**Kick-off: two-axis transfer module**

Builders of assembly and test lines keep asking us for one unit that carries small parts from station to station. We will make a belt-driven linear module: one long horizontal axis whose carriage bears a second, vertical axis. Plan for 200 a year.

**Work**
- Stroke 2,500 mm along and 600 mm vertically, between limit switches.
- Payload 3 kg including gripper, up to 150 mm wide across the travel.
- At least 1.4 m/s along, 1.0 m/s vertically, and 3 m/s² on both.
- Return to a position within 0.2 mm, at rest.
- 12,000 running hours, indoors and dry, with some dust, behind a fence.

**Room**
- At most 3.6 m long and 450 mm wide overall, cables included.
- Headroom is 1,100 mm above the mounting face. With the tool up and no gripper fitted, nothing may hang more than 250 mm below that face, because the module passes over other machines.
- At most 50 kg, for two people with a lifting aid.

**Interfaces**
- The customer's frame has nine brackets, 360 mm apart, all reaching in from the same long side. Each holds the module from below with four M6 screws on a 40 mm square and ends 7 mm beyond them. Two brackets, 2,160 mm apart, have a 6 mm locating pin. The frame builder sets the brackets to our module.
- Gripper flange: ISO 9409-1-31.5-4-M5. One 6 mm air hose and one 6 mm lead must reach it.
- Servo drives for 200 V motors, 600 W in all, stand in a separate cabinet. All leads must unplug at the module.
- Some customers will later drive a second, parallel axis in step from this one.

**Safety**
- The load must not drop when power fails.
- If control fails at full speed, running into either end must do no damage.

The designer's answer:

### Reaching down 600 mm and getting out of the way again

Two figures in the brief pull against each other: 600 mm of vertical stroke, and nothing more than 250 mm below the mounting face when the tool is up. A fixed mast with a slide would hang at least 600 mm into the cell all the time. So the whole column rises through a saddle on the carriage. It is 970 mm long with its end pieces, and at the upper stop its top stands 920 mm above the mounting face.

A motor on the column would add 2.2 kg, with its reducer, to what has to be lifted. I leave it on the carriage. The vertical belt is clamped to both ends of the column and makes an omega round two idlers and a pulley.

The brackets come from one side, so the column hangs on the other, 125 mm from the beam's centre. The gripper flange sits 40 mm further out. A load 150 mm wide then passes the cable tray with 13 mm to spare.

I reckon with 9 kg for column and payload, which leaves some margin, and with 18.5 kg for everything that travels. The column's offset matters to the guide. 6 kg at 125 mm and the payload's 3 kg at 165 mm make 12 N m, and over shafts 104 mm apart that shifts 117 N from the left shaft to the right one. The left shaft's share of the weight is only 91 N, so the left rollers must also hold the carriage down.

### Three metres of straight track

Round shafts held only at their ends are the simplest guide. A 16 mm shaft over 3.03 m, with 91 N at its middle, sags about 78 mm. Profile rails would need a seat machined straight over the full length. I choose 16 mm hardened shafts on continuous extruded supports, one on each side of the beam, with four grooved 40 mm rollers outside them. The grooves hold up and down alike. The two left rollers stand on eccentric bushes with 0.75 mm of throw, which take up the play.

At 200 a year the beam needs about 600 m of profile, enough for a die of our own in 6063-T6. The section is 54 mm square. Thick ribs stand where screws go in and the side walls between them are 2 mm, since a bracket holds the beam every 360 mm. The belt returns inside, in a passage 28 mm wide.

Holes along 2,880 mm cannot be trusted to match between two pieces, so the supports have 6 mm holes for M5 screws. A 3 mm ledge on the beam sets their height instead.

The column is extruded too, 26 x 65 mm. Two 6 mm shafts lie in its open grooves, and the lips are rolled over them. Four 24 mm rollers in the saddle guide it, two of them on eccentrics.

### Thrust, and stopping in time

Both axes use a 3,000 rpm servo and a 5:1 planetary reducer.

- **Along:** a pulley of 32 teeth at 5 mm gives 160 mm a turn, and at 600 rpm 1.6 m/s. Accelerating 18.5 kg at 3 m/s² takes 56 N plus friction. The 400 W motor gives 1.27 x 5 x 0.95 / 0.0255, or about 235 N.
- **Vertical:** 22 teeth give 110 mm a turn and 1.1 m/s. 9 kg x (9.81 + 3) is 115 N. The 200 W motor gives 170 N.

Acceleration alone would allow a smaller X motor. The stop decides it. From 1.6 m/s, 10 ms of delay takes 16 mm. The motor's peak is 18 N m at the pulley, slightly over the coupling's 17 N m, so I limit the drive to 17 N m, or 667 N. Braking then takes 36 mm, which makes 52 mm in all. A pair of axes brings 37 kg, and from 1.4 m/s it takes 14 + 54 = 68 mm; rotor, pulleys and belts add a few more. So I leave 85 mm between limit switch and stop, as 55 mm would hold a pair to 1.2 m/s. With a 200 W motor the pair would need about 115 mm. The larger motor also has thrust in hand for a second axis.

Behind the switches stand hydraulic absorbers of 30 J, one in each belt anchor. The carriage brings 0.5 x 18.5 x 1.6² = 24 J, about 1,500 N on the pulley box. Polyurethane buffers do the same for the column. With an absorber pressed in, the carriage stands 85 + 20 = 105 mm past the point where its limit switch answers. The flag that works the switches is therefore 125 mm long; one of 100 mm would have left the switch free again at the stop.

The vertical motor has a spring-applied brake. The hanging 88 N asks 88 x 0.0175 / 5 = 0.31 N m of it.

### Holding the pulley boxes on

Each box is milled from 6061 bar, and both its bearing seats are bored in one pass, so they line up. I tension the belt to about 700 N. That puts 700 N on each 6002 bearing, and (5,600 / 700)³ million turns at 600 rpm is about 14,000 hours.

An absorber's blow pushes a box off the beam at 70 mm height. Long screws can pass through the box at the bottom, but the bearings bar their way at the top. A 6 mm steel yoke therefore goes between beam and box and is screwed to each separately. Taking moments about the lower screws, the upper two carry 1,500 x 65.5 / 61.5 = 1,600 N. Their 16.5 mm offset from the beam's screws bends the yoke to about 120 MPa at the countersinks, half of S235's yield. Dowels through all three pieces take the shear.

A coupling housing on each driven box carries reducer and motor in line. The same housing on the near box keeps an empty flange as the take-off for a second axis. A keeper on the shaft's end holds its outer coupling hub until then.

### Leads

A drag chain of 75 mm radius carries the vertical axis's leads. It lies in a tray under the far half of the beam and is fed from mid-stroke, so 1,702 mm of chain serves the whole travel. The horizontal axis's limit switch leads press into a groove in the beam's ledge. All but the earth lead, which has a stud, end in ten sockets on a panel under the beam.

### Putting it together

The shafts are screwed to their supports from behind, and then the supports to the beam. The carriage is built up with vertical drive and saddle, run on from an open end, and its eccentrics are set from above. The yokes follow. The X belt is threaded through the beam and each end is fed round its pulley with the box in hand. The column is lowered through its rollers before the tool plate closes it. Motors, chain and sockets come last.

For service, the X belt is tensioned at the carriage's far end and the vertical belt from under the tool plate, each with two screws. The vertical belt's two also carry the column, so it must first be let down until its head rests on the buffers on top of the saddle.

### Against the brief

- **Stroke:** met along, 2,509 mm. The vertical one is 600 mm as drawn and has nothing to spare for the tolerances of flags and switches, so the column must become slightly longer.
- **Payload and flange:** 3 kg is in the moving masses above. A load 150 mm wide passes, and the flange's holes and pilot are to the standard.
- **Speed and acceleration:** met, 1.6 and 1.1 m/s, with rated thrust above need on both axes.
- **Return within 0.2 mm:** to be tested.
- **12,000 hours:** met for the pulley bearings by calculation; belts, idlers and rollers to be tested. The track is open, and oiled felts are its only protection from dust.
- **Length and width:** met, about 3.3 m with the chain's bend and the motor leads, and 399 mm.
- **Height:** met, 920 mm above and 211 mm below, at the screws under the cable tray.
- **Mass:** under 50 kg by estimate, to be weighed.
- **Brackets, 200 V and 600 W:** met. The beam has nine sets of four M6 on a 40 mm square, 360 mm apart, and two 6 mm pin holes 2,160 mm apart. The 200 V motors have 400 + 200 W.
- **Unplugging leads:** met, except for the earth lead, which is screwed on. A question to the buyer: may it stay so? A plug could be pulled while the motors are live.
- **Second axis:** the take-off is there, and by calculation a pair stops within the 85 mm overrun from 1.4 m/s, the target. From 1.6 m/s its 37 kg would take at least 87 mm, so the drive of a pair is limited to 1.4 m/s.
- **Gripper lines:** not met yet. A 14 mm way runs down through the column and takes hose and lead side by side, 6 + 6 = 12 mm. Neither they nor their hose chain is in the model, only tapped holes for the chain and two spare holes in the socket panel for the lines' socket and air fitting. A second question to the buyer: may the customer add all these parts? If not, we must.
- **Power failure:** not shown yet. The brake must hold 0.31 N m and catch a load on its way down, but the model gives no brake torque. The motor has to be chosen by it, and the brake then tested.
- **Running into an end:** not met in full. The absorbers suffice only if the motor no longer drives hard. Rated thrust over the absorber's 20 mm adds 4.7 J, and with the turning rotor that takes up all of the 30 J. At the torque limit it adds 13 J, and 37 J is too much. The vertical buffers take 8 J a pair, and going down at rated thrust 5.4 + 0.9 + 1.7 = 8 J uses all of it, before the turning rotor adds about 1 J. The drives' overload trip has to cover this, so I report it as a shortfall. With the column fully lowered, a stop at 1,500 / 18.5 = 81 m/s² also loads one lower saddle roller. The tool face and the column's middle hang 0.89 and 0.41 m below the upper rollers, so it gets at least 81 x (3 x 0.89 + 6 x 0.41) / 0.132, or about 3,100 N. I don't expect a 24 mm roller to bear that undamaged. The absorbers need a longer stroke, to be worked out for the motor at its torque limit and for what the saddle rollers can bear; this lengthens the beam, and the flag that works the limit switches. The rollers must be larger if they can't take a quick stop either, which at 667 / 18.5 = 36 m/s² puts at least 1,400 N on one. The vertical buffers must take the column at the drive's full thrust, and taller ones lengthen the column.

Three weak spots remain. The slim column, fully lowered, gives an estimated 3.4 mm under 100 N across the travel, so the gripper must not push sideways. The vertical belt passes 450 N at full speed, less than the motor's 510 N peak. Held to 450 N, a downward emergency stop uses 11 + 15 mm, all of its 26 mm overrun. And now and then a rail will need an end hole eased at assembly, until the supports get slots towards their ends, which aren't drawn yet.

The model that follows still has the present absorbers, buffers and saddle rollers. It also lists the drives' full peaks, 705 and 510 N; the limits of 667 and 450 N have yet to be set. Three things come next, and the release waits for them all:

1. Size and try out the parts that stop both axes, and the saddle rollers with them.
2. Get the answers on the earth lead and the gripper lines.
3. Choose the vertical motor's brake, lengthen the column and slot the supports.

design.py (build123d, millimetres) builds the pieces and their assembly, and ends with product, the parts list, where each made piece names the folder of its shop programs. Its other words: bodies: what moves as one, the first standing still; joins: how the copies of a body hold; joints: a tree, each at 0 in the pose drawn; holds_by: the pair that keeps a setting, or hand, or load; stops: copies that meet at the end of a range; couples: gears, screws, belts and cables; cables: drawn only; order: each copy with the way it comes from, and how far; show: about six seconds of the product at work; stands: false if it is held, hung or bolted down; mounted: what a wall, door or bench holds; carries: the load of its use; yearly: how many are made in a year; spec: the ratings, loads, sizes and flows of such a product; drives: what moves each axis; tools: tool points with their payload; unit: two parts of one bought reducer or screw. Part 1 of 3:

FILE: design.py
"""Two-axis toothed-belt module: a roller carriage on a 3 m beam (X) carries a rising column (Z)."""

import math
from collections import namedtuple
from dataclasses import dataclass

from build123d import *


WAY = {"+X": (1, 0, 0), "-X": (-1, 0, 0), "+Y": (0, 1, 0), "-Y": (0, -1, 0), "+Z": (0, 0, 1), "-Z": (0, 0, -1)}
BOTH = (-1, 1)
STANDING = (Align.CENTER, Align.CENTER, Align.MIN)
HANGING = (Align.CENTER, Align.CENTER, Align.MAX)
PITCH = {3: 0.5, 4: 0.7, 5: 0.8, 6: 1, 8: 1.25}
CLEAR = {3: 3.4, 4: 4.5, 5: 5.5, 6: 6.6}
POINT = 118  # drill point
LEAD_IN = 0.5
SLIP = 0.02  # off a shaft or spigot that is pushed in by hand
PRESS = 0.015  # off the seat of a ring that turns under its load (N7)
END_GAP = 1  # a sawn rail ends this far short of each end of its profile, so that the end plates seat on the profile
DOWEL_SLOT = 6  # a piece that is pushed onto two dowels has a round hole for one, and a slot of this length for the other


@dataclass
class Holes:
    """Like holes in one face: their mouths, the way that face looks, and their sizes."""
    at: list
    out: str
    d: float
    depth: float
    kind: str = "drill"  # or "tap", "ream"
    blind: bool = False
    seat: tuple = (0, 0)  # counterbore: diameter, depth
    drilled: float = 0  # depth of the core hole
    pitch: float = 0
    sink: float = 0  # countersink: diameter
    slot: float = 0  # of a pair: the second is drawn out to this length, in line with the first

    def __post_init__(self):
        if self.kind == "tap":
            self.pitch = self.pitch or PITCH[self.d]
        self.core = round(self.d - {"drill": 0, "tap": self.pitch, "ream": 0.2}[self.kind], 1)
        self.drilled = self.drilled or self.depth + self.blind * {"drill": 0, "tap": 3 * self.pitch, "ream": 1}[self.kind]


def square(half_a, half_b):
    return [(i * half_a, j * half_b) for i in BOTH for j in BOTH]


def cross(radius):
    return [(radius, 0), (0, radius), (-radius, 0), (0, -radius)]


# Belts and pulleys. teeth: of its pulley; body: thickness behind the teeth; cord: from land to cords; floor: of a tooth's gap
Belt = namedtuple("Belt", "width teeth body cord tip root floor")
X_BELT = Belt(width=25, teeth=32, body=1.5, cord=0.61, tip=2.5, root=3.6, floor=2.6)  # AT5
Z_BELT = Belt(width=25, teeth=22, body=1, cord=0.42, tip=1.8, root=2.65, floor=2)
TOOTH_PITCH, TOOTH_H, GROOVE_H, GROOVE_FLANK = 5, 1.2, 1.25, 30
BELT_PLAY, BELT_SQUEEZE = 0.6, 0.15  # in a clamp: across, and off its thickness
X_PULLEY_R, Z_PULLEY_R = (belt.teeth * TOOTH_PITCH / math.tau for belt in (X_BELT, Z_BELT))

# Beam
LENGTH, BOX_L = 3170, 66
MIDDLE = LENGTH / 2
YOKE_T, YOKE_H, YOKE_WEB = 6, 72, (16, 55)  # a steel plate between beam and box; its web stands between the belt's runs
BEAM, BEAM_L = 54, LENGTH - 2 * (BOX_L + YOKE_T)
BEAM_WALL, LOWER_RIB, LOWER_RIB_TOP, UPPER_RIB, UPPER_RIB_FOOT = 2, 13, 16.5, 9, 35.5
CHANNEL_W, CHANNEL_H = 34, 3
LEDGE = 3  # each rail stands on one
LEAD_GROOVE, LEAD_MOUTH, LEAD_GROOVE_X, LEAD_GROOVE_Z = 3.4, 2.5, 27.8, 3.5  # a switch's lead is pressed in past its lips
# The screws at the beam's ends only pull, and the dowels take the shear. The bearings bar the way to long screws at the top: there the yoke joins beam and box
TIE_X, TIE_Z, YOKE_SCREW_X, YOKE_SCREW_Z, BOX_SCREW_X, BOX_SCREW_Z = 19, 4.5, 22, 49.5, 23, 66
SUNK_HEAD, SINK = 11.2, 11.6  # ISO 10642 M5, and its countersink
DOWEL_X, DOWEL_Z, DOWEL_D, DOWEL_L, BOX_DOWEL_L = 22.5, 40, 5, 16, 24
BOX_DOWEL_END = (BOX_DOWEL_L - YOKE_T) / 2  # on each side of the yoke
# The machine's supports come from the left, and end at the beam's right edge; each takes four M6, and two of them a dowel
MOUNT_STATION, MOUNT_SQUARE, MOUNT_DOWEL = 360, 40, 6
MOUNT_STATIONS = [k * MOUNT_STATION for k in range(-4, 5)]
MOUNT_SINK = MOUNT_DOWEL + 2 * LEAD_IN  # their mouths lie open, and are chamfered

# Supported shafts, to the sizes of SBR16
SUPPORT_W, SUPPORT_FLANGE, SUPPORT_H, SUPPORT_ROWS = 40, 5, 25, 30
SUPPORT_WEB, SUPPORT_NECK, SUPPORT_GROOVE = 17, 8, (10, 6)
SUPPORT_L = BEAM_L - 2 * END_GAP
STATION = 240
STATIONS = [k * STATION for k in range(-6, 7)]
SHAFT_STATIONS = [y + STATION / 2 for y in STATIONS[:-1]]
RAIL_CLEAR = 6  # for M5; a row of screws is as long as the beam, and its ends may lie 1 too near or too far apart
HARD_CASE = 2  # of the shafts; it is drilled clear, so that the tap cuts only the soft core
RAIL_X, RAIL_Z, RAIL_FACE = BEAM / 2 + SUPPORT_H, BEAM / 2, BEAM / 2 + SUPPORT_FLANGE

# Roller guides. reach: from shaft to pin; lift: from roller to plate; nose: the spacer's step under the inner ring; pilot: how far the pin's shank enters the plate
Guide = namedtuple("Guide", "shaft roller width bore reach hub lift nose spacer plate pilot thread head head_h key bush flange flange_h throw peg")
X_GUIDE = Guide(shaft=16, roller=40, width=18, bore=12, reach=24.5, hub=19, lift=23, nose=3, spacer=30, plate=15, pilot=2.5,
                thread=8, head=18, head_h=6, key=6, bush=22, flange=30, flange_h=5, throw=0.75, peg=3)
Z_GUIDE = Guide(shaft=6, roller=24, width=11, bore=8, reach=14, hub=13, lift=2, nose=0.5, spacer=17, plate=10, pilot=1.5,
                thread=6, head=12, head_h=4, key=4, bush=12, flange=18, flange_h=4, throw=0.5, peg=2)

# Pulley box, about the pulley's centre
BOX_W, BOX_H, BOX_EDGE = 60, 75, 1
PULLEY_Y, PULLEY_Z = 35, 35
BOX_BACK = BOX_L - PULLEY_Y
ROOM_W, ROOM_H, ROOM_DEPTH, ROOM_R = 35, 60, 59.5, 6.5
BEARING_D, BEARING_W, BEARING_AT = 32, 9, 17  # 6002
BEARING_END = BEARING_AT + BEARING_W
SHOULDER_D, SHOULDER_L = 27, BOX_W / 2 - BEARING_END
COVER_D, COVER_T, COVER_PCD = 50, 1.5, 40
SHAFT_D, SHAFT_TAIL, STUB_D, STUB_FROM, STUB_TO = 15, 29, 14, 31, 62.5
CLIP_D, CLIP_T, CLIP_SLOT = 14.3, 1, 1.1  # DIN 471
KEY_W, KEY_L, KEY_DEPTH = 5, 20, 3  # DIN 6885

# Coupling housing, along its axis from the box's side
HOUSING, HOUSING_L, HOUSING_BORE, HOUSING_FLOOR = 62, 75, 40, 6
SPIGOT_L = SHOULDER_L - 0.2  # leaves the bearings their end float
NOTCH, NOTCH_FROM, NOTCH_L, NOTCH_R = 15, 12, 29, 3.5
WINDOW_L, WINDOW_W, WINDOW_AT, SIGHT_D = 59, 15, 37, 12
FLANGE_PCD = 70  # 60 mm servo frame
FLANGE = square(*[FLANGE_PCD / 2 * math.cos(math.radians(45))] * 2)
COUPLING_D, HUB_L, SPIDER_T, COUPLING_AT = 38, 20, 10, 68
KEEPER_NECK, KEEPER_COLLAR, KEEPER_L = 9.5, 18, 33  # carries the outer hub while its flange is empty

# Reducers, adapters and motors
RATIO = 5
REDUCER_D, REDUCER_L, REDUCER_FLANGE, REDUCER_SPIGOT, REDUCER_PCD = 58, 58, 8, 30, 41
ADAPTER_T, MOTOR, MOTOR_FLANGE, MOTOR_PILOT, PILOT_L, MOTOR_SHAFT_L = 22, 60, 7, 50, 3, 30
INPUT_SCREW_X, INPUT_SCREW_Z = 9.5, 10  # in the adapter
X_STACK, Z_STACK, BRAKE_L, ENCODER_L = 85, 60, 36, 24
OUTLET_Y, POWER_OUTLET_X, ENCODER_OUTLET_X, OUTLET_L = -38, 4, -12, 18

# Carriage, about the middle of its underside
CARRIAGE_Y, CARRIAGE = 1530, 200
CARRIAGE_Z = RAIL_Z + X_GUIDE.width / 2 + X_GUIDE.lift
ROLLER_X, ROLLER_Y = RAIL_X + X_GUIDE.reach, 72
TUNNEL_W, TUNNEL_H = 28, 3
SPANNER_ROOM, SPANNER_ROOM_H = 24, 9  # at the lower Z eccentric
X_LAND = PULLEY_Z + X_PULLEY_R - X_BELT.cord
ANCHOR_W, ANCHOR_L, ANCHOR_T, TAKE_UP = 66, 40, 22, 15
# An X anchor's forked tongue slides on the carriage plate and is screwed down, so that the tension screws take no bending
TONGUE_L, TONGUE_Z, TONGUE_SCREW_X, TONGUE_SCREW_Y = 36, CARRIAGE_Z + X_GUIDE.plate - X_LAND, 19, 12
PULL_X, PULL_Z = 26, 7.5  # tension screws
CAP_SEAT, WASHER_T = (9.5, 5.5), 1.6  # counterbore for M5; washer for M6
CLAMP_W, CLAMP_T, CLAMP_GRIP, CLAMP_SCREWS = 42, 5, 7.1, square(16.5, 10)
# Shock absorbers. 18.5 kg at 1.6 m/s are 24 J, or 1500 N over their stroke, which ends 3 before an anchor would meet a screw head
ABSORBER_D, ABSORBER_PITCH, ABSORBER_L, ABSORBER_STROKE, ABSORBER_PROUD, ABSORBER_Z = 14, 1.5, 90, 20, 2, 70
ABSORBER_ROD, ABSORBER_PISTON, ABSORBER_GLAND, ABSORBER_CAP_D, ABSORBER_CAP_L = 4, 8, 10, 11, 10
ABSORBER_REACH = ABSORBER_PROUD + ABSORBER_STROKE + ABSORBER_CAP_L
ABSORBER_ROOM_W, ABSORBER_ROOM_L = 17, 54  # in tongue and plate
LOCK_D, LOCK_L, LOCK_TIP_D, LOCK_TIP_OUT, LOCK_TIP_IN = 5, 5, 2.4, 1.2, 1.1  # the brass-tipped set screw that locks an absorber
WIPER_W, WIPER_FOOT, WIPER_DROP, WIPER_T, WIPER_SCREW_X, WIPER_SCREW_Y = 22, 16.5, 22, 1.5, 5.5, 11
X_FELT_T, Z_FELT_T, FELT_PRESS, FELT_SPACER_D = 5, 3, 0.3, 6

# Z box, about the pulley's centre
Z_BOX_W, Z_BOX_H, Z_BOX_FRONT = 62, 100, 33
Z_PULLEY_X = (CARRIAGE - Z_BOX_W) / 2
Z_BOX_SEAT = Z_BOX_W / 2 + 1  # the saddle's only seat stands proud of carriage plate and coupling housing
Z_PULLEY_Z = CARRIAGE_Z + X_GUIDE.plate + Z_BOX_H / 2
RECESS_D, RECESS_H = 46, 3
Z_ROOM_H, Z_ROOM_DEPTH, Z_WALL_Y = 94, 53, 24
FOOT_SCREW_X, FOOT_DOWEL_X, SADDLE_SCREW_Z, SADDLE_DOWEL_Z = (-21, 9), -6, 43, 12
IDLER_D, IDLER_Z, IDLER_PIN, IDLER_PIN_L, IDLER_SPACER = 24, 33, 8, 55, 8.25
IDLER_BEARING_D, IDLER_BEARING_W, IDLER_SHOULDER, IDLER_HUB = 16, 5, 14, 10.5  # 688
IDLER_SEAT, IDLER_W = IDLER_BEARING_D - PRESS, Z_BELT.width + 2
IDLER_SEAT_W = (IDLER_W - IDLER_SPACER) / 2

# Saddle, about the middle of its back
SADDLE_X = Z_PULLEY_X + Z_BOX_SEAT
SADDLE_T, SADDLE_W, SADDLE_H = 23, 134, 172
SWITCH_LAND = 27  # its far cheek
GATE_W, BELT_WAY_W, BELT_WAY_FLOOR, BELT_WINDOW_H, BELT_WINDOW_R = 80, 30, 3.5, 94, 6.5
Z_ROLLER_Z, ROLLER_ROOM = 66, 28
BUFFER_D, BUFFER_H, BUFFER_X, BUFFER_Y = 12, 18, 4, 23  # 9 kg at 1.1 m/s are 5.5 J; a pair takes 8 J in 10 of the 11.8 to the nearest screw head
CAP_FROM, CAP_SCREWS_Y = 33.2, (39, 61)  # wiper caps

# Column, about the middle of its foot
COLUMN_X, COLUMN_T, COLUMN_W, COLUMN_L, COLUMN_TOP = 125, 26, 65, 915, 582
COLUMN_FOOT = COLUMN_TOP - COLUMN_L
COLUMN_WALL, COLUMN_HOLLOW_W = 3, 36
Z_SHAFT_X = SADDLE_X + Z_GUIDE.plate + Z_GUIDE.lift + Z_GUIDE.width / 2 - COLUMN_X
Z_SHAFT_Y, Z_SHAFT_L = 31, COLUMN_L - 2 * END_GAP
OPEN_GROOVE, ROLL_MARK_AT, ROLL_MARK_W, ROLL_MARK_H = 6.1, 4.4, 1, 0.7  # a wheel beside each lip of a groove rolls it over the shaft
Z_ROLLER_Y = Z_SHAFT_Y + Z_GUIDE.reach
SCREW_PORTS, DOWEL_PORTS = ([(x, k * y) for k in BOTH] for x, y in ((6, 25.5), (Z_SHAFT_X, 22.5)))
Z_LAND = -COLUMN_T / 2 - CLAMP_T - 0.5  # the belt's land, from the column's middle
Z_BELT_BACK = COLUMN_X + Z_LAND - Z_BELT.body - Z_PULLEY_X
IDLER_X = Z_BELT_BACK - IDLER_D / 2 + 0.2  # the taut belt wraps the idlers; its straight run is drawn 0.2 into them
HEAD_H, NOSE_H, NOSE_T, PRESSURE_T = ANCHOR_L, 25, 9.5, 5  # the head grips eight teeth, as the anchors do
Z_ANCHOR_W, Z_ANCHOR_T, Z_PULL_X = 90, 14, 39  # its tension screws lie in the plane of the belt's cords
TOOL_L, TOOL_FROM, TOOL_TO, TOOL_T, TOOL_R = 100, -26, 62, 15, 3
TOOL_X, TOOL_PCD, TOOL_PILOT = 40, 31.5, 20  # ISO 9409-1-31.5-4-M5; it stands outboard, so that a load 170 wide passes the cable way
HOSE_WAY, HOSE_CHAIN_SCREWS = 14, 18  # the gripper's lines run down the column; head and Z box are tapped for their chain

# The omega of the Z belt: half its wrap, and how far along the cords it leaves the pulley, meets an idler and leaves that
IDLER_R, IDLER_APART = IDLER_D / 2 + Z_BELT.body - Z_BELT.cord, math.hypot(IDLER_X, IDLER_Z)
HALF_WRAP = math.pi - math.atan2(IDLER_Z, IDLER_X) - math.acos((Z_PULLEY_R + IDLER_R) / IDLER_APART)
OFF_PULLEY = Z_PULLEY_R * HALF_WRAP
ON_IDLER = OFF_PULLEY + math.sqrt(IDLER_APART ** 2 - (Z_PULLEY_R + IDLER_R) ** 2)
OFF_IDLER = ON_IDLER + IDLER_R * HALF_WRAP
Z_BELT_RUN = COLUMN_L + HEAD_H - TAKE_UP
Z_BELT_L = TOOTH_PITCH * math.ceil((Z_BELT_RUN + 2 * (OFF_IDLER - IDLER_Z)) / TOOTH_PITCH)

X_RANGE = [BOX_L + ABSORBER_REACH + ANCHOR_L + CARRIAGE / 2 - CARRIAGE_Y, LENGTH - BOX_L - ABSORBER_REACH - ANCHOR_L - TAKE_UP - CARRIAGE / 2 - CARRIAGE_Y]
Z_RANGE = [Z_PULLEY_Z + SADDLE_H / 2 + BUFFER_H - COLUMN_TOP, Z_PULLEY_Z - SADDLE_H / 2 - BUFFER_H - COLUMN_FOOT - TAKE_UP - ANCHOR_L]
X_OVERRUN, Z_OVERRUN = 85, 26  # X: for a quick stop of a pair, 37 kg at 1.4 m/s

# Switches, drag chain and sockets
SWITCH_L, SWITCH_W, SWITCH_H, SWITCH_FOOT, SWITCH_EYE, SWITCH_SCREWS = 27, 10, 8, 3.5, 10, (0, 8)
BRACKET_T = 5
X_FLAG_X, X_FLAG_L, X_FLAG_Z = 41.5, 125, (2, 16)  # covers a limit switch through overrun and absorber stroke, and its heel is round
X_FLAG_END = CARRIAGE_Y + CARRIAGE / 2 + BRACKET_T - MIDDLE
# Near limit, home, far limit: place from the middle, way of the lead
X_SWITCHES = [(X_FLAG_END - X_FLAG_L + X_RANGE[0] + X_OVERRUN + SWITCH_EYE, 1), (-55, -1), (X_FLAG_END + X_RANGE[1] - X_OVERRUN - SWITCH_EYE, -1)]
Z_SWITCHES = [-45, -25, 40]  # home, upper limit, lower limit
Z_SWITCH_Y = (GATE_W + SWITCH_L) / 2
FLAG_H, FLAG_FROM, FLAG_TO, FLAG_T, FLAG_SCREW_Y = 50, -12, 52, 2, 5
FLAGS_AT = [Z_PULLEY_Z + switch - COLUMN_FOOT - end + k * (Z_OVERRUN - FLAG_H / 2) for switch, end, k in zip(Z_SWITCHES[1:], Z_RANGE[::-1], (1, -1))]
# The chain is fed from mid-stroke; its upper run spans 1403 at most, and passes 50 over the sockets
CHAIN_X, CHAIN_Z, CHAIN_R = 53, -30, 75
CHAIN_W, CHAIN_H, CHAIN_BORE, CHAIN_LINK, CHAIN_LINKS, CHAIN_BAR = 41, 35, 25, 46, 37, (16, 4)
CHAIN_LOW = CHAIN_Z - 2 * CHAIN_R
END_L, END_FOOT, END_SCREW_X = 30, 3, 9  # its end brackets
CHAIN_MOVING_Y = 175
CHAIN_FIXED_Y = round(CARRIAGE_Y + CHAIN_MOVING_Y + sum(X_RANGE) / 2)
CHAIN_BEND_Y = (CHAIN_LINKS * CHAIN_LINK - math.pi * CHAIN_R + CARRIAGE_Y + CHAIN_MOVING_Y + CHAIN_FIXED_Y) / 2
DRIVER_SCREWS_X, DRIVER_NECK_X, DRIVER_SHELF = (74, 92), 66, 73
TRAY_X, TRAY_W, TRAY_H, TRAY_T, TRAY_FROM, TRAY_L = 19, 58, 28, 1.5, 1660, 1535
TRAY_Z = CHAIN_LOW - CHAIN_H / 2 - TRAY_T
TRAY_SCREW_Z, TRAY_EDGE = 21, 0.3
HANGER_W, HANGER_FOOT, HANGER_DROP, HANGER_R, HANGER_SCREW_Y = 60, 49, -TRAY_Z - 10, 7.5, 20  # hangers and panel are screwed under the beam, between the machine's supports
HANGER_STATIONS, PANEL_STATION = [MOUNT_STATION * (k + 0.5) for k in range(4)], -120
PANEL_T, PANEL_STRAP, PANEL_FOOT, PANEL_SCREW_Y, PANEL_H, PANEL_DROP, PANEL_KNEE = 4, 54, 40, 20, 108, 208, 55
PANEL_TIE, PANEL_EARTH, SPARE_HOLES = (14, -80), (8, -105), [(-6, -35), (-6, -62)]  # the spare holes take the gripper's socket and air fitting
# Rear-mounted sockets, IEC 61076-2. mate: the plug's thread; thread: in the panel; face, tail: before and behind the panel's back
Socket = namedtuple("Socket", "mate thread pitch face tail flange flange_t nut nut_t")
BIG = Socket(mate=12, thread=16, pitch=1.5, face=10, tail=13, flange=20, flange_t=3, nut=19, nut_t=3)
SMALL = Socket(mate=8, thread=10, pitch=0.75, face=8, tail=10, flange=13, flange_t=2, nut=12, nut_t=2.5)
SOCKET_COLUMNS = (34, 62)
BIG_SOCKETS = [(x, z - PANEL_DROP) for x in SOCKET_COLUMNS[::-1] for z in (14, 39)]  # Z power, Z encoder, X power, X encoder
SMALL_SOCKETS = [(x, z - PANEL_DROP) for x in SOCKET_COLUMNS for z in (62, 80, 98)]  # X switches, Z switches
POWER_D, ENCODER_D, LEAD_D, EARTH_D, BUNDLE_D = 8, 6, 3, 3.6, 16
LUG_D, LUG_T, LUG_L, LUG_SLEEVE = 9.5, 0.8, 17.8, 4.9
STRAP_W, STRAP_T, STRAP_HOLE, STRAP_APART = 3.6, 1.2, 5, 10  # cable ties, and their holes
STRAP_NECK = STRAP_APART / 2 - math.sqrt(STRAP_HOLE ** 2 - STRAP_W ** 2) / 2  # where a tight strap bears in its hole
BUNDLE_X, BUNDLE_Z = 83, 40  # the tie on the driver
TRAY_TIES = [15 + 490 * k for k in range(4)]
TIED_W, TIED_H = TRAY_T + POWER_D, TRAY_T + POWER_D + ENCODER_D  # the X motor's leads, in the tray's corner

# Holes of each piece
BEAM_HOLES = {
    **{f"rail {out}": Holes([(s * BEAM / 2, y, RAIL_Z + k * SUPPORT_ROWS / 2) for y in STATIONS for k in BOTH], out, 5, LOWER_RIB, "tap")
       for s, out in zip(BOTH, ("-X", "+X"))},
    "hanger": Holes([(-MOUNT_SQUARE / 2, y + k * HANGER_SCREW_Y, 0) for y in HANGER_STATIONS for k in BOTH], "-Z", 5, LOWER_RIB_TOP, "tap"),
    "panel": Holes([(k * MOUNT_SQUARE / 2, PANEL_STATION + PANEL_SCREW_Y, 0) for k in BOTH], "-Z", 5, LOWER_RIB_TOP, "tap"),
    "mount": Holes([(x, station + y, 0) for station in MOUNT_STATIONS for x, y in square(MOUNT_SQUARE / 2, MOUNT_SQUARE / 2)], "-Z", 6, LOWER_RIB_TOP, "tap",
                   sink=MOUNT_SINK),
    "mount dowel": Holes([(-MOUNT_SQUARE / 2, MOUNT_STATIONS[k], 0) for k in (1, -2)], "-Z", MOUNT_DOWEL, 10, "ream", True, drilled=10, sink=MOUNT_SINK),
    **{f"{name} {out}": Holes([(k * x, s * BEAM_L / 2, z) for k in BOTH], out, 5, depth, "tap", True) for s, out in zip(BOTH, ("-Y", "+Y"))
       for name, x, z, depth in (("tie", TIE_X, TIE_Z, 20), ("yoke", YOKE_SCREW_X, YOKE_SCREW_Z, 17))},
    **{f"dowel {out}": Holes([(k * DOWEL_X, s * BEAM_L / 2, DOWEL_Z) for k in BOTH], out, DOWEL_D, BOX_DOWEL_END, "ream", True, drilled=BOX_DOWEL_END)
       for s, out in zip(BOTH, ("-Y", "+Y"))}}
YOKE_HOLES = {
    "tie": Holes([(k * TIE_X, TIE_Z, YOKE_T) for k in BOTH], "+Z", CLEAR[5], YOKE_T),
    "beam": Holes([(k * YOKE_SCREW_X, YOKE_SCREW_Z, YOKE_T) for k in BOTH], "+Z", CLEAR[5], YOKE_T, sink=SINK),
    "box": Holes([(k * BOX_SCREW_X, BOX_SCREW_Z, YOKE_T) for k in BOTH], "+Z", CLEAR[5], YOKE_T),
    "dowel": Holes([(k * DOWEL_X, DOWEL_Z, YOKE_T) for k in BOTH], "+Z", DOWEL_D, YOKE_T, "ream", slot=DOWEL_SLOT)}
SUPPORT_HOLES = {
    "rail": Holes([(k * SUPPORT_ROWS / 2, y, SUPPORT_FLANGE) for y in STATIONS for k in BOTH], "+Z", RAIL_CLEAR, SUPPORT_FLANGE),
    "shaft": Holes([(0, y, SUPPORT_GROOVE[1]) for y in SHAFT_STATIONS], "-Z", RAIL_CLEAR, 13),
    "switch": Holes([(SUPPORT_ROWS / 2, y + way * u, SUPPORT_FLANGE) for y, way in X_SWITCHES for u in SWITCH_SCREWS], "+Z", 3, SUPPORT_FLANGE, "tap")}
SHAFT_SCREWS = [(0, y, -X_GUIDE.shaft / 2) for y in SHAFT_STATIONS]
X_SHAFT_HOLES = {"case": Holes(SHAFT_SCREWS, "-Z", CLEAR[5], HARD_CASE, blind=True), "support": Holes(SHAFT_SCREWS, "-Z", 5, 10.5, "tap", True, drilled=12)}
BOX_HOLES = {
    "housing": Holes([(-BOX_W / 2, y, z) for y, z in FLANGE], "-X", 5, 9.5, "tap", True, drilled=14),
    "cover": Holes([(BOX_W / 2, y, z) for y, z in cross(COVER_PCD / 2)], "+X", 3, 6, "tap", True),
    "tie": Holes([(k * TIE_X, -PULLEY_Y, TIE_Z - PULLEY_Z) for k in BOTH], "-Y", CLEAR[5], BOX_L / 2 + 1),
    "rear tie": Holes([(k * TIE_X, BOX_BACK, TIE_Z - PULLEY_Z) for k in BOTH], "+Y", CLEAR[5], BOX_L / 2 + 1),
    "yoke": Holes([(k * BOX_SCREW_X, BOX_BACK, BOX_SCREW_Z - PULLEY_Z) for k in BOTH], "+Y", 5, 12, "tap", True),
    "dowel": Holes([(k * DOWEL_X, BOX_BACK, DOWEL_Z - PULLEY_Z) for k in BOTH], "+Y", DOWEL_D, BOX_DOWEL_END + 1, "ream", True, slot=DOWEL_SLOT)}
PULLEY_SHAFT_HOLES = {"keeper": Holes([(0, 0, STUB_TO)], "+Z", 5, 14, "tap", True)}
COVER_HOLES = {"screw": Holes([(x, y, COVER_T) for x, y in cross(COVER_PCD / 2)], "+Z", CLEAR[3], COVER_T)}
HOUSING_HOLES = {
    "box": Holes([(x, y, 0) for x, y in FLANGE], "-Z", CLEAR[5], NOTCH_FROM),
    "reducer": Holes([(x, y, HOUSING_L) for x, y in FLANGE], "+Z", 6, 14, "tap", drilled=HOUSING_L - NOTCH_FROM - NOTCH_L),  # the key for the box screws passes through
    "sight": Holes([(0, HOUSING / 2, WINDOW_AT)], "+Y", SIGHT_D, 13)}
ADAPTER_HOLES = {
    "reducer": Holes([(x, y, ADAPTER_T - PILOT_L - LEAD_IN) for x, y in cross(REDUCER_PCD / 2)], "+Z", CLEAR[4], ADAPTER_T - PILOT_L - LEAD_IN, seat=(8, 5)),
    "motor": Holes([(x, y, ADAPTER_T) for x, y in FLANGE], "+Z", 5, 11, "tap", True),
    "key": Holes([(INPUT_SCREW_X, MOTOR / 2, INPUT_SCREW_Z)], "+Y", 7, 24)}
CARRIAGE_HOLES = {
    "pin": Holes([(ROLLER_X, k * ROLLER_Y, 0) for k in BOTH], "-Z", X_GUIDE.thread, X_GUIDE.plate, "tap", seat=(X_GUIDE.bore, X_GUIDE.pilot + LEAD_IN)),
    "bush": Holes([(-ROLLER_X, k * ROLLER_Y + X_GUIDE.throw, X_GUIDE.plate) for k in BOTH], "+Z", X_GUIDE.bush, X_GUIDE.plate, "ream",
                  seat=(X_GUIDE.flange + 0.5, X_GUIDE.flange_h)),
    "foot": Holes([(Z_PULLEY_X + x, k * Z_WALL_Y, 0) for x in FOOT_SCREW_X for k in BOTH], "-Z", CLEAR[6], X_GUIDE.plate),
    "dowel": Holes([(Z_PULLEY_X + FOOT_DOWEL_X, k * Z_WALL_Y, X_GUIDE.plate) for k in BOTH], "+Z", DOWEL_D, DOWEL_L / 2, "ream", True),
    "wiper": Holes([(x + k * WIPER_SCREW_X, y, 0) for x, y in square(RAIL_X, CARRIAGE / 2 - WIPER_SCREW_Y) for k in BOTH], "-Z", 4, 8, "tap", True),
    "near anchor": Holes([(k * PULL_X, -CARRIAGE / 2, X_LAND + PULL_Z - CARRIAGE_Z) for k in BOTH], "-Y", 5, 12, "tap", True),
    "far anchor": Holes([(k * PULL_X, CARRIAGE / 2, X_LAND + PULL_Z - CARRIAGE_Z) for k in BOTH], "+Y", 5, 27, "tap", True),
    "tongue": Holes([(x, y, X_GUIDE.plate) for x, y in square(TONGUE_SCREW_X, CARRIAGE / 2 - TONGUE_SCREW_Y)], "+Z", 6, X_GUIDE.plate, "tap"),
    "driver": Holes([(x, CARRIAGE / 2, X_GUIDE.plate / 2) for x in DRIVER_SCREWS_X], "+Y", 5, 12.5, "tap", True),
    "earth": Holes([(CARRIAGE / 2, 76, X_GUIDE.plate / 2)], "+X", 5, 9, "tap", True)}
ANCHOR_HOLES = {
    "clamp": Holes([(x, ANCHOR_L / 2 + y, ANCHOR_T) for x, y in CLAMP_SCREWS], "+Z", CLEAR[4], ANCHOR_T, seat=(7.5, ANCHOR_T - CLAMP_GRIP)),
    "pull": Holes([(k * PULL_X, ANCHOR_L, PULL_Z) for k in BOTH], "+Y", CLEAR[5], ANCHOR_L, seat=CAP_SEAT),
    "absorber": Holes([(0, ANCHOR_L, ABSORBER_Z - X_LAND)], "+Y", ABSORBER_D, ANCHOR_L, "tap", pitch=ABSORBER_PITCH),
    "lock": Holes([(0, ANCHOR_L / 2, ANCHOR_T)], "+Z", LOCK_D, LOCK_L + 1, "tap")}
Z_ANCHOR_HOLES = {
    "clamp": Holes([(x, ANCHOR_L / 2 + y, Z_ANCHOR_T) for x, y in CLAMP_SCREWS], "+Z", CLEAR[4], Z_ANCHOR_T, seat=(7.5, Z_ANCHOR_T - CLAMP_GRIP)),
    "pull": Holes([(k * Z_PULL_X, 0, Z_BELT.cord) for k in BOTH], "-Y", 5, 25, "tap", True)}
CLAMP_HOLES = {"screw": Holes([(x, ANCHOR_L / 2 + y, 0) for x, y in CLAMP_SCREWS], "+Z", 4, CLAMP_T, "tap")}
WIPER_HOLES = {"screw": Holes([(k * WIPER_SCREW_X, -WIPER_SCREW_Y, -WIPER_T) for k in BOTH], "-Z", CLEAR[4], WIPER_T)}
Z_BOX_HOLES = {
    "housing": Holes([(x, BOX_W / 2, z) for x, z in FLANGE], "+Y", 5, 9.5, "tap", True, drilled=14),
    "idler pin": Holes([(IDLER_X, BOX_W / 2, k * IDLER_Z) for k in BOTH], "+Y", IDLER_PIN, IDLER_PIN_L + LEAD_IN, "ream", True),  # the housing shuts them in
    "drift": Holes([(IDLER_X, -Z_BOX_FRONT, k * IDLER_Z) for k in BOTH], "-Y", 4, 7),
    "foot": Holes([(x, k * Z_WALL_Y, -Z_BOX_H / 2) for x in FOOT_SCREW_X for k in BOTH], "-Z", 6, 12, "tap", True),
    "dowel": Holes([(FOOT_DOWEL_X, k * Z_WALL_Y, -Z_BOX_H / 2) for k in BOTH], "-Z", DOWEL_D, DOWEL_L / 2 + 1, "ream", True, slot=DOWEL_SLOT),
    "saddle": Holes([(Z_BOX_SEAT, y, z) for y, z in square(Z_WALL_Y, SADDLE_SCREW_Z)], "+X", 5, 13, "tap", True),
    "saddle dowel": Holes([(Z_BOX_SEAT, k * Z_WALL_Y, k * SADDLE_DOWEL_Z) for k in BOTH], "+X", DOWEL_D, DOWEL_L / 2, "ream", True),
    "hose chain": Holes([(k * HOSE_CHAIN_SCREWS / 2, Z_WALL_Y, Z_BOX_H / 2) for k in BOTH], "+Z", 4, 8, "tap", True)}
SADDLE_HOLES = {
    "screw": Holes([(Z_GUIDE.plate, y, z) for y, z in square(Z_WALL_Y, SADDLE_SCREW_Z)], "+X", CLEAR[5], Z_GUIDE.plate, seat=CAP_SEAT),
    "dowel": Holes([(0, k * Z_WALL_Y, k * SADDLE_DOWEL_Z) for k in BOTH], "-X", DOWEL_D, Z_GUIDE.plate, "ream", slot=DOWEL_SLOT),
    "pin": Holes([(Z_GUIDE.plate, Z_ROLLER_Y, k * Z_ROLLER_Z) for k in BOTH], "+X", Z_GUIDE.thread, Z_GUIDE.plate, "tap", seat=(Z_GUIDE.bore, Z_GUIDE.pilot + LEAD_IN)),
    "bush": Holes([(0, -Z_ROLLER_Y, k * Z_ROLLER_Z + Z_GUIDE.throw) for k in BOTH], "-X", Z_GUIDE.bush, Z_GUIDE.plate, "ream", seat=(Z_GUIDE.flange + 0.5, Z_GUIDE.flange_h)),
    "switch": Holes([(SWITCH_LAND, Z_SWITCH_Y + u, z) for z in Z_SWITCHES for u in SWITCH_SCREWS], "+X", 3, 6, "tap", True),
    **{f"buffer {out}": Holes([(BUFFER_X, k * BUFFER_Y, s * SADDLE_H / 2) for k in BOTH], out, 4, 11.5, "tap", True) for s, out in zip(BOTH, ("-Z", "+Z"))},
    **{f"cap {out}": Holes([(Z_GUIDE.plate / 2, k * y, s * SADDLE_H / 2) for k in BOTH for y in CAP_SCREWS_Y], out, 3, 6.5, "tap", True) for s, out in zip(BOTH, ("-Z", "+Z"))}}
COLUMN_HOLES = {
    "foot": Holes([(x, y, 0) for x, y in SCREW_PORTS], "-Z", 5, 18, "tap", True),
    "dowel": Holes([(x, y, 0) for x, y in DOWEL_PORTS], "-Z", DOWEL_D, DOWEL_L / 2, "ream", True, drilled=DOWEL_L / 2),
    "head": Holes([(x, y, COLUMN_L) for x, y in SCREW_PORTS], "+Z", 5, 18, "tap", True),
    "flag": Holes([(COLUMN_T / 2, k * FLAG_SCREW_Y, z) for z in FLAGS_AT for k in BOTH], "+X", 3, COLUMN_WALL, "tap")}
HEAD_HOLES = {
    "column": Holes([(x, y, HEAD_H) for x, y in SCREW_PORTS], "+Z", CLEAR[5], HEAD_H, seat=CAP_SEAT),
    "hose": Holes([(0, 0, HEAD_H)], "+Z", HOSE_WAY, HEAD_H),
    "hose chain": Holes([(-COLUMN_T / 2, k * HOSE_CHAIN_SCREWS / 2, HEAD_H) for k in BOTH], "+Z", 4, 8, "tap", True),
    "plate": Holes([(Z_LAND, y, HEAD_H / 2 + z) for y, z in CLAMP_SCREWS], "-X", 4, 12.5, "tap", True)}
PRESSURE_HOLES = {
    "lower": Holes([(x, HEAD_H / 2 + y, PRESSURE_T) for x, y in CLAMP_SCREWS if y < 0], "+Z", CLEAR[4], PRESSURE_T),
    "upper": Holes([(x, HEAD_H / 2 + y, NOSE_T) for x, y in CLAMP_SCREWS if y > 0], "+Z", CLEAR[4], NOSE_T, seat=(7.5, NOSE_T - PRESSURE_T))}
TOOL_HOLES = {
    "column": Holes([(x, y, -TOOL_T) for x, y in SCREW_PORTS], "-Z", CLEAR[5], TOOL_T, seat=CAP_SEAT),
    "dowel": Holes([(x, y, -TOOL_T) for x, y in DOWEL_PORTS], "-Z", DOWEL_D, TOOL_T, "ream", slot=DOWEL_SLOT),
    "hose": Holes([(0, 0, -TOOL_T)], "-Z", HOSE_WAY, TOOL_T),
    "pilot": Holes([(TOOL_X, 0, -TOOL_T)], "-Z", TOOL_PILOT, TOOL_T, "ream"),
    "tool": Holes([(TOOL_X + x, y, -TOOL_T) for x, y in square(*[TOOL_PCD / 2 * math.cos(math.radians(45))] * 2)], "-Z", 5, TOOL_T, "tap"),
    "tool pin": Holes([(TOOL_X + TOOL_PCD / 2, 0, -TOOL_T)], "-Z", DOWEL_D, TOOL_T, "ream"),
    "pull": Holes([(Z_LAND - Z_BELT.cord, k * Z_PULL_X, -TOOL_T) for k in BOTH], "-Z", CLEAR[5], TOOL_T, seat=CAP_SEAT)}
DRIVER_HOLES = {
    "carriage": Holes([(x, BRACKET_T, CARRIAGE_Z + X_GUIDE.plate / 2) for x in DRIVER_SCREWS_X], "+Y", CLEAR[5], BRACKET_T),
    "tie": Holes([(BUNDLE_X + k * STRAP_APART / 2, BRACKET_T, BUNDLE_Z) for k in BOTH], "+Y", STRAP_HOLE, BRACKET_T),
    "chain": Holes([(CHAIN_X + k * END_SCREW_X, CHAIN_MOVING_Y - (CARRIAGE + END_L) / 2, CHAIN_Z - CHAIN_H / 2) for k in BOTH], "+Z", CLEAR[4], BRACKET_T)}
HANGER_HOLES = {
    "beam": Holes([(-MOUNT_SQUARE / 2, k * HANGER_SCREW_Y, -BRACKET_T) for k in BOTH], "-Z", CLEAR[5], BRACKET_T),
    "tray": Holes([(TRAY_X, k * HANGER_SCREW_Y, TRAY_Z + TRAY_SCREW_Z) for k in BOTH], "+X", CLEAR[4], BRACKET_T)}
TRAY_HOLES = {
    "hanger": Holes([(0, MIDDLE + y + k * HANGER_SCREW_Y - TRAY_FROM, TRAY_SCREW_Z) for y in HANGER_STATIONS for k in BOTH], "-X", CLEAR[4], TRAY_T),
    "chain": Holes([(CHAIN_X + k * END_SCREW_X - TRAY_X, CHAIN_FIXED_Y - END_L / 2 - TRAY_FROM, TRAY_T) for k in BOTH], "+Z", CLEAR[4], TRAY_T),
    "bundle tie": Holes([(CHAIN_X + k * STRAP_APART / 2 - TRAY_X, TRAY_TIES[0], TRAY_T) for k in BOTH], "+Z", STRAP_HOLE, TRAY_T),
    "floor tie": Holes([(TIED_W + STRAP_T / 2, y, TRAY_T) for y in TRAY_TIES], "+Z", STRAP_HOLE, TRAY_T),
    "wall tie": Holes([(0, y, TIED_H + STRAP_T / 2) for y in TRAY_TIES], "-X", STRAP_HOLE, TRAY_T)}
PANEL_HOLES = {
    "beam": Holes([(k * MOUNT_SQUARE / 2, PANEL_SCREW_Y, -PANEL_T) for k in BOTH], "-Z", CLEAR[5], PANEL_T),
    "earth": Holes([(PANEL_EARTH[0], PANEL_T, PANEL_EARTH[1])], "+Y", CLEAR[5], PANEL_T),
    "tie": Holes([(PANEL_TIE[0] + k * STRAP_APART / 2, 0, PANEL_TIE[1]) for k in BOTH], "-Y", STRAP_HOLE, PANEL_T),
    **{name: Holes([(x, 0, z) for x, z in places], "-Y", socket.thread + 0.2, PANEL_T)
       for name, places, socket in (("big", BIG_SOCKETS, BIG), ("small", SMALL_SOCKETS, SMALL), ("spare", SPARE_HOLES, BIG))}}


# ---------------------------------------------------------------- features

def frame(origin, x, z):
    return Plane(origin, x_dir=WAY[x], z_dir=WAY[z]).location


def mouths(holes, lift=0):
    """A place at each hole, looking out of the face."""
    return [Plane(point, z_dir=WAY[holes.out]).offset(lift).location for point in holes.at]


def cut_holes(table):
    for holes in table.values():
        if holes.slot:
            first, second = map(Vector, holes.at)
            with BuildSketch(Plane(second, x_dir=second - first, z_dir=WAY[holes.out])) as slot:
                SlotOverall(holes.slot, holes.d)
            extrude(slot.sketch, -holes.depth, mode=Mode.SUBTRACT)
        with Locations(*mouths(holes)):
            Cylinder(holes.d / 2, holes.depth, align=HANGING, mode=Mode.SUBTRACT)
            if holes.drilled > holes.depth:
                Cylinder(holes.core / 2, holes.drilled, align=HANGING, mode=Mode.SUBTRACT)
            if holes.seat[0]:
                Cylinder(holes.seat[0] / 2, holes.seat[1], align=HANGING, mode=Mode.SUBTRACT)
            if holes.sink:
                Cone(0, holes.sink / 2, holes.sink / 2, align=HANGING, mode=Mode.SUBTRACT)
        if holes.blind:
            with Locations(*mouths(holes, -holes.drilled)):
                Cone(0, holes.core / 2, holes.core / 2 / math.tan(math.radians(POINT / 2)), align=HANGING, mode=Mode.SUBTRACT)


def bore(mouth, out, d, depth, lead_in=LEAD_IN):
    with Locations(Plane(mouth, z_dir=WAY[out])):
        Cylinder(d / 2, depth, align=HANGING, mode=Mode.SUBTRACT)
        if lead_in:
            Cone(d / 2, d / 2 + lead_in, lead_in, align=HANGING, mode=Mode.SUBTRACT)


def block(xs, ys, zs, mode=Mode.ADD):
    with Locations(tuple(sum(span) / 2 for span in (xs, ys, zs))):
        Box(*(abs(span[1] - span[0]) for span in (xs, ys, zs)), mode=mode)


def disc(d, z0, z1, mode=Mode.ADD):
    with Locations((0, 0, z0)):
        Cylinder(d / 2, z1 - z0, align=STANDING, mode=mode)


def turned(profile):
    """Revolves an outline of (diameter, z) about z."""
    with BuildSketch(Plane.XZ) as half:
        with BuildLine():
            Polyline(*[(d / 2, z) for d, z in profile], close=True)
        make_face()
    revolve(half.sketch, Axis.Z)


def mirrored(half):
    """A whole outline from its right half, given from the bottom up."""
    return half + [(-x, y) for x, y in reversed(half)]


def groove_outline(belt, over=0.2):
    """The gap for one belt tooth, with its mouth on y = 0."""
    return mirrored([(belt.floor / 2, -GROOVE_H), (belt.floor / 2 + (GROOVE_H + over) * math.tan(math.radians(GROOVE_FLANK)), over)])


def tooth_places(length):
    return [(k + 0.5) * TOOTH_PITCH for k in range(int(length / TOOTH_PITCH))]


def cut_grooves(belt, plane, length, width):
    with BuildSketch(plane) as gaps:
        with Locations(*[(u, 0) for u in tooth_places(length)]):
            Polygon(*groove_outline(belt), align=None)
    extrude(gaps.sketch, width / 2, both=True, mode=Mode.SUBTRACT)


def angle_section(plane, a, b, t, r=None):
    """Sheet bent at a radius of one thickness, or of r: the heel at the origin, leg a along x, leg b along y."""
    r = r or t
    with BuildSketch(plane) as section:
        Polygon((0, 0), (a, 0), (a, t), (t, t), (t, b), (0, b), align=None)
        fillet(section.vertices().sort_by_distance((t, t))[0], r)
        fillet(section.vertices().sort_by_distance((0, 0))[0], r + t)
    return section.sketch


def hex_socket(z, across, depth):
    with BuildSketch(Plane.XY.offset(z)) as socket:
        RegularPolygon(across / 2, 6, major_radius=False)
    extrude(socket.sketch, -depth, mode=Mode.SUBTRACT)


# ---------------------------------------------------------------- beam and pulley boxes

def beam_section():
    side, top, ledge_h = BEAM / 2, BEAM - CHANNEL_H, RAIL_Z - SUPPORT_W / 2
    wall, lower, upper = side - BEAM_WALL, side - LOWER_RIB, side - UPPER_RIB
    low, high = LEAD_GROOVE_Z - LEAD_MOUTH / 2, LEAD_GROOVE_Z + LEAD_MOUTH / 2
    with BuildSketch() as section:
        Polygon(*mirrored([(side + LEDGE, 0), (side + LEDGE, low), (LEAD_GROOVE_X, low), (LEAD_GROOVE_X, high), (side + LEDGE, high), (side + LEDGE, ledge_h),
                           (side, ledge_h), (side, BEAM), (CHANNEL_W / 2, BEAM), (CHANNEL_W / 2, top)]), align=None)
        # passage for the belt's return run
        Polygon(*mirrored([(lower, BEAM_WALL), (lower, LOWER_RIB_TOP), (wall, LOWER_RIB_TOP), (wall, UPPER_RIB_FOOT), (upper, UPPER_RIB_FOOT),
                           (upper, top - BEAM_WALL - 3), (upper - 3, top - BEAM_WALL)]), align=None, mode=Mode.SUBTRACT)
        fillet(section.vertices(), 0.6)
        with Locations(*[(k * LEAD_GROOVE_X, LEAD_GROOVE_Z) for k in BOTH]):
            Circle(LEAD_GROOVE / 2, mode=Mode.SUBTRACT)
        with Locations(*[(k * YOKE_SCREW_X, YOKE_SCREW_Z) for k in BOTH]):
            Circle((5 - PITCH[5]) / 2, mode=Mode.SUBTRACT)
    return section.sketch


def make_beam():
    with BuildPart() as beam:
        extrude(Plane.XZ.offset(-BEAM_L / 2) * beam_section(), BEAM_L, dir=WAY["-Y"])
        cut_holes(BEAM_HOLES)
    return beam.part


def yoke_outline():
    with BuildSketch() as outline:
        Rectangle(BOX_W, YOKE_H, align=(Align.CENTER, Align.MIN))
        for end, reach in zip((0, YOKE_H), (YOKE_WEB[0], YOKE_H - YOKE_WEB[1])):  # ways for the belt's runs and the absorber's cap
            with Locations((0, end)):
                RectangleRounded(TUNNEL_W, 2 * reach, YOKE_T / 2, mode=Mode.SUBTRACT)
        fillet(outline.vertices().group_by(Axis.Y)[-1], 2)
    return outline.sketch


def make_yoke():
    with BuildPart() as yoke:
        extrude(yoke_outline(), YOKE_T)
        cut_holes(YOKE_HOLES)
    return yoke.part


def support_section():
    groove_w, groove_h = SUPPORT_GROOVE
    with BuildSketch() as section:
        Polygon(*mirrored([(groove_w / 2, groove_h), (groove_w / 2, 0), (SUPPORT_W / 2, 0), (SUPPORT_W / 2, SUPPORT_FLANGE), (SUPPORT_WEB / 2, SUPPORT_FLANGE),
                           (SUPPORT_NECK / 2, SUPPORT_H - X_GUIDE.shaft / 2), (SUPPORT_NECK / 2, SUPPORT_H)]), align=None)
        fillet(section.vertices(), 0.8)
        with Locations((0, SUPPORT_H)):
            Circle(X_GUIDE.shaft / 2, mode=Mode.SUBTRACT)
    return section.sketch


def make_shaft_support():
    with BuildPart() as support:
        extrude(Plane.XZ.offset(-SUPPORT_L / 2) * support_section(), SUPPORT_L, dir=WAY["-Y"])
        cut_holes(SUPPORT_HOLES)
    return support.part


def make_x_shaft():
    with BuildPart() as shaft:
        Cylinder(X_GUIDE.shaft / 2, BEAM_L, rotation=(90, 0, 0))
        cut_holes(X_SHAFT_HOLES)
    return shaft.part


def make_pulley_box():
    with BuildPart() as box:
        block((-BOX_W / 2, BOX_W / 2), (-PULLEY_Y, BOX_BACK), (-PULLEY_Z, BOX_H - PULLEY_Z))
        chamfer(box.edges().group_by(Axis.Z)[-1], BOX_EDGE)
        with BuildSketch(Plane.XZ.offset(-BOX_BACK)):
            RectangleRounded(ROOM_W, ROOM_H, ROOM_R)
        extrude(amount=ROOM_DEPTH, mode=Mode.SUBTRACT)
        bore((-BOX_W / 2, 0, 0), "-X", BEARING_D, BOX_W / 2 + BEARING_END)
        bore((BOX_W / 2, 0, 0), "+X", SHOULDER_D, SHOULDER_L)
        cut_holes(BOX_HOLES)
    return box.part


def make_bearing_cover():
    with BuildPart() as cover:
        disc(COVER_D, 0, COVER_T)
        cut_holes(COVER_HOLES)
    return cover.part


def make_coupling_housing():
    with BuildPart() as housing:
        Box(HOUSING, HOUSING, HOUSING_L, align=STANDING)
        disc(BEARING_D - 2 * SLIP, -SPIGOT_L, 0)
        chamfer(housing.edges().group_by(Axis.Z)[0], LEAD_IN)
        bore((0, 0, HOUSING_L), "+Z", HOUSING_BORE, HOUSING_L - HOUSING_FLOOR)
        disc(SHOULDER_D, -SPIGOT_L, HOUSING_FLOOR, Mode.SUBTRACT)
        with BuildSketch(Plane.XZ.offset(-HOUSING / 2), Plane.XZ.offset(HOUSING / 2 - NOTCH)):  # notches for the screw heads
            with Locations(*[(k * HOUSING / 2, NOTCH_FROM + NOTCH_L / 2) for k in BOTH]):
                RectangleRounded(2 * NOTCH, NOTCH_L, NOTCH_R)
        extrude(amount=NOTCH, mode=Mode.SUBTRACT)
        with BuildSketch(Plane.YZ):  # window to the coupling's clamp screws
            with Locations((0, WINDOW_AT)):
                SlotOverall(WINDOW_L, WINDOW_W, rotation=90)
        extrude(amount=HOUSING / 2, mode=Mode.SUBTRACT)
        cut_holes(HOUSING_HOLES)
    return housing.part


def pulley_shaft_profile():
    """From the coupling's end to the tail, without the circlip grooves."""
    return [(STUB_D - 2 * LEAD_IN, STUB_TO), (STUB_D, STUB_TO - LEAD_IN), (STUB_D, STUB_FROM), (SHAFT_D, STUB_FROM - 2 * LEAD_IN),
            (SHAFT_D, LEAD_IN - SHAFT_TAIL), (SHAFT_D - 2 * LEAD_IN, -SHAFT_TAIL)]


def make_pulley_shaft():
    with BuildPart() as shaft:
        turned([(0, STUB_TO), *pulley_shaft_profile(), (0, -SHAFT_TAIL)])
        with BuildSketch(Plane.XY.offset(BEARING_END), Plane.XY.offset(-BEARING_END - CLIP_SLOT)):
            Circle(SHAFT_D)
            Circle(CLIP_D / 2, mode=Mode.SUBTRACT)
        extrude(amount=CLIP_SLOT, mode=Mode.SUBTRACT)
        with BuildSketch(Plane.YZ.offset(KEY_DEPTH - SHAFT_D / 2)):
            SlotOverall(KEY_L, KEY_W, rotation=90)
        extrude(amount=-KEY_W, mode=Mode.SUBTRACT)
        cut_holes(PULLEY_SHAFT_HOLES)
    return shaft.part


def keeper_profile():
    """From the shaft's end through the spider and the outer hub to the collar."""
    body, hub = STUB_D - SLIP, COUPLING_AT + SPIDER_T / 2 - STUB_TO
    return [(KEEPER_NECK, 0), (KEEPER_NECK, hub + LEAD_IN), (body - 2 * LEAD_IN, hub + LEAD_IN), (body, hub + 2 * LEAD_IN), (body, hub + HUB_L),
            (KEEPER_COLLAR, hub + HUB_L), (KEEPER_COLLAR, KEEPER_L)]


def make_hub_keeper():
    with BuildPart() as keeper:
        turned([(CLEAR[5], 0), *keeper_profile(), (CLEAR[5], KEEPER_L)])
    return keeper.part


def make_motor_adapter():
    with BuildPart() as adapter:
        with BuildSketch():
            RectangleRounded(MOTOR, MOTOR, TOOL_R)
        extrude(amount=ADAPTER_T)
        bore((0, 0, ADAPTER_T), "+Z", MOTOR_PILOT, PILOT_L + LEAD_IN)
        bore((0, 0, 0), "-Z", REDUCER_SPIGOT, ADAPTER_T)
        cut_holes(ADAPTER_HOLES)
    return adapter.part

# ---------------------------------------------------------------- carriage

def make_carriage_plate():
    with BuildPart() as plate:
        Box(CARRIAGE, CARRIAGE, X_GUIDE.plate, align=STANDING)
        Box(TUNNEL_W, CARRIAGE, TUNNEL_H, align=STANDING, mode=Mode.SUBTRACT)  # takes the belt's spare ends
        with BuildSketch():
            with Locations((CARRIAGE / 2, -Z_ROLLER_Y)):
                RectangleRounded(SPANNER_ROOM, SPANNER_ROOM, ROOM_R)
        extrude(amount=SPANNER_ROOM_H, mode=Mode.SUBTRACT)
        with BuildSketch():
            with Locations(*[(0, k * CARRIAGE / 2) for k in BOTH]):
                RectangleRounded(ABSORBER_ROOM_W, 2 * ABSORBER_ROOM_L, ROOM_R)
        extrude(amount=X_GUIDE.plate, mode=Mode.SUBTRACT)
        cut_holes(CARRIAGE_HOLES)
    return plate.part


# Pin, spacer and bush share their origin on the plate's face; z points to the roller.
def pin_profile(g):
    """From the thread's tip to the head, without the relief."""
    tip, pitch, shank, head = LEAD_IN - g.plate, PITCH[g.thread], g.bore - SLIP, g.lift + g.width
    return [(g.thread - 1.4 * pitch, tip), (g.thread, tip + 0.7 * pitch), (g.thread, -g.pilot), (shank - 0.6, -g.pilot), (shank, 0.3 - g.pilot), (shank, head),
            (g.head, head), (g.head, head + g.head_h - LEAD_IN), (g.head - 2 * LEAD_IN, head + g.head_h)]


def pin_relief(g):
    """Diameter and width of the thread's relief."""
    return g.thread - 1.4 * PITCH[g.thread], 2


def pin_socket(g):
    """The hole that is broached to a hexagon."""
    return Holes([(0, 0, g.lift + g.width + g.head_h)], "+Z", g.key, g.head_h - 1, blind=True)


def roller_pin(g):
    profile, (relief_d, relief_w) = pin_profile(g), pin_relief(g)
    with BuildPart() as pin:
        turned([(0, profile[0][1]), *profile, (0, profile[-1][1])])
        with BuildSketch(Plane.XY.offset(-g.pilot)):
            Circle(g.bore)
            Circle(relief_d / 2, mode=Mode.SUBTRACT)
        extrude(amount=-relief_w, mode=Mode.SUBTRACT)
        cut_holes({"socket": pin_socket(g)})
        hex_socket(profile[-1][1], g.key + 0.1, pin_socket(g).depth - LEAD_IN)
    return pin.part


def spacer_profile(g):
    """From the nose, which bears on the roller's inner ring only, to the plate."""
    return [(g.head, g.lift), (g.head, g.lift - g.nose), (g.spacer, g.lift - g.nose), (g.spacer, 0)]


def roller_spacer(g):
    with BuildPart() as spacer:
        turned([(g.bore + 0.1, g.lift), *spacer_profile(g), (g.bore + 0.1, 0)])
    return spacer.part


def bush_profile(g):
    """It ends short of the plate's face, so that the pin clamps its flange."""
    body = g.bush - 2 * SLIP
    return [(body - 0.6, -0.3), (body, -0.6), (body, g.flange_h - g.plate), (g.flange, g.flange_h - g.plate), (g.flange, -g.plate)]


def bush_holes(g):
    end = bush_profile(g)[0][1]
    return {"pin": Holes([(g.throw, 0, end)], "+Z", g.thread, g.plate + end, "tap", seat=(g.bore, g.pilot + LEAD_IN + end)),
            "spanner": Holes([(0, k * (g.flange / 2 - 1.5 * g.peg), -g.plate) for k in BOTH], "-Z", g.peg, g.peg, blind=True)}


def eccentric_bush(g):
    profile = bush_profile(g)
    with BuildPart() as bush:
        turned([(0, profile[0][1]), *profile, (0, -g.plate)])
        cut_holes(bush_holes(g))
    return bush.part


def make_x_roller_pin():
    return roller_pin(X_GUIDE)


def make_z_roller_pin():
    return roller_pin(Z_GUIDE)


def make_x_roller_spacer():
    return roller_spacer(X_GUIDE)


def make_z_roller_spacer():
    return roller_spacer(Z_GUIDE)


def make_x_eccentric_bush():
    return eccentric_bush(X_GUIDE)


def make_z_eccentric_bush():
    return eccentric_bush(Z_GUIDE)


def cut_bed(belt):
    """For the belt's back, along y."""
    Box(belt.width + BELT_PLAY, 2 * ANCHOR_L, belt.body - BELT_SQUEEZE, align=STANDING, mode=Mode.SUBTRACT)


def belt_clamp(belt):
    with BuildPart() as clamp:
        block((-CLAMP_W / 2, CLAMP_W / 2), (0, ANCHOR_L), (-CLAMP_T, 0))
        cut_grooves(belt, Plane.YZ, ANCHOR_L, CLAMP_W)
        cut_holes(CLAMP_HOLES)
    return clamp.part


def make_belt_anchor():
    with BuildPart() as anchor:
        block((-ANCHOR_W / 2, ANCHOR_W / 2), (0, ANCHOR_L), (0, ANCHOR_T))
        for k in BOTH:
            block((k * ABSORBER_ROOM_W / 2, k * ANCHOR_W / 2), (-TONGUE_L, 0), (TONGUE_Z, ANCHOR_T))
        with BuildSketch():
            with Locations(*[(k * TONGUE_SCREW_X, -TONGUE_SCREW_Y - TAKE_UP / 2) for k in BOTH]):
                SlotCenterToCenter(TAKE_UP, CLEAR[6], rotation=90)
        extrude(amount=ANCHOR_T, mode=Mode.SUBTRACT)
        cut_bed(X_BELT)
        cut_holes(ANCHOR_HOLES)
    return anchor.part


def make_z_belt_anchor():
    with BuildPart() as anchor:
        block((-Z_ANCHOR_W / 2, Z_ANCHOR_W / 2), (0, ANCHOR_L), (-CLAMP_T, Z_ANCHOR_T))
        Box(CLAMP_W + 2 * BELT_PLAY, 2 * ANCHOR_L, CLAMP_T, align=HANGING, mode=Mode.SUBTRACT)  # the clamp lies between its ears
        cut_bed(Z_BELT)
        cut_holes(Z_ANCHOR_HOLES)
    return anchor.part


def make_belt_clamp():
    return belt_clamp(X_BELT)


def make_z_belt_clamp():
    return belt_clamp(Z_BELT)


def make_wiper_bracket():
    with BuildPart() as bracket:
        extrude(angle_section(Plane(frame((-WIPER_W / 2, 0, 0), "-Y", "+X")), WIPER_FOOT, WIPER_DROP, WIPER_T), WIPER_W)
        cut_holes(WIPER_HOLES)
    return bracket.part


def make_x_felt():
    with BuildPart() as felt:  # about the shaft; it wipes the top and the outer side
        with BuildSketch():
            Polygon((-WIPER_W / 2, 8.5), (-2, 8.5), (-2, 0), (2, 0), (2, -9), (13, -9), (13, 24), (-WIPER_W / 2, 24), align=None)
            Circle(X_GUIDE.shaft / 2 - FELT_PRESS, mode=Mode.SUBTRACT)
        extrude(amount=X_FELT_T / 2, both=True)
    return felt.part


# ---------------------------------------------------------------- Z axis

def make_z_box():
    with BuildPart() as box:
        block((-Z_BOX_W / 2, Z_BOX_SEAT), (-Z_BOX_FRONT, BOX_W / 2), (-Z_BOX_H / 2, Z_BOX_H / 2))
        with BuildSketch(Plane.YZ.offset(Z_BOX_SEAT)):
            RectangleRounded(ROOM_W, Z_ROOM_H, ROOM_R)
        extrude(amount=-Z_ROOM_DEPTH, mode=Mode.SUBTRACT)
        bore((0, BOX_W / 2, 0), "+Y", BEARING_D, BOX_W / 2 + BEARING_END)
        bore((0, -Z_BOX_FRONT, 0), "-Y", RECESS_D, RECESS_H)
        bore((0, -Z_BOX_FRONT, 0), "-Y", SHOULDER_D, Z_BOX_FRONT - BEARING_END, 0)
        cut_holes(Z_BOX_HOLES)
    return box.part
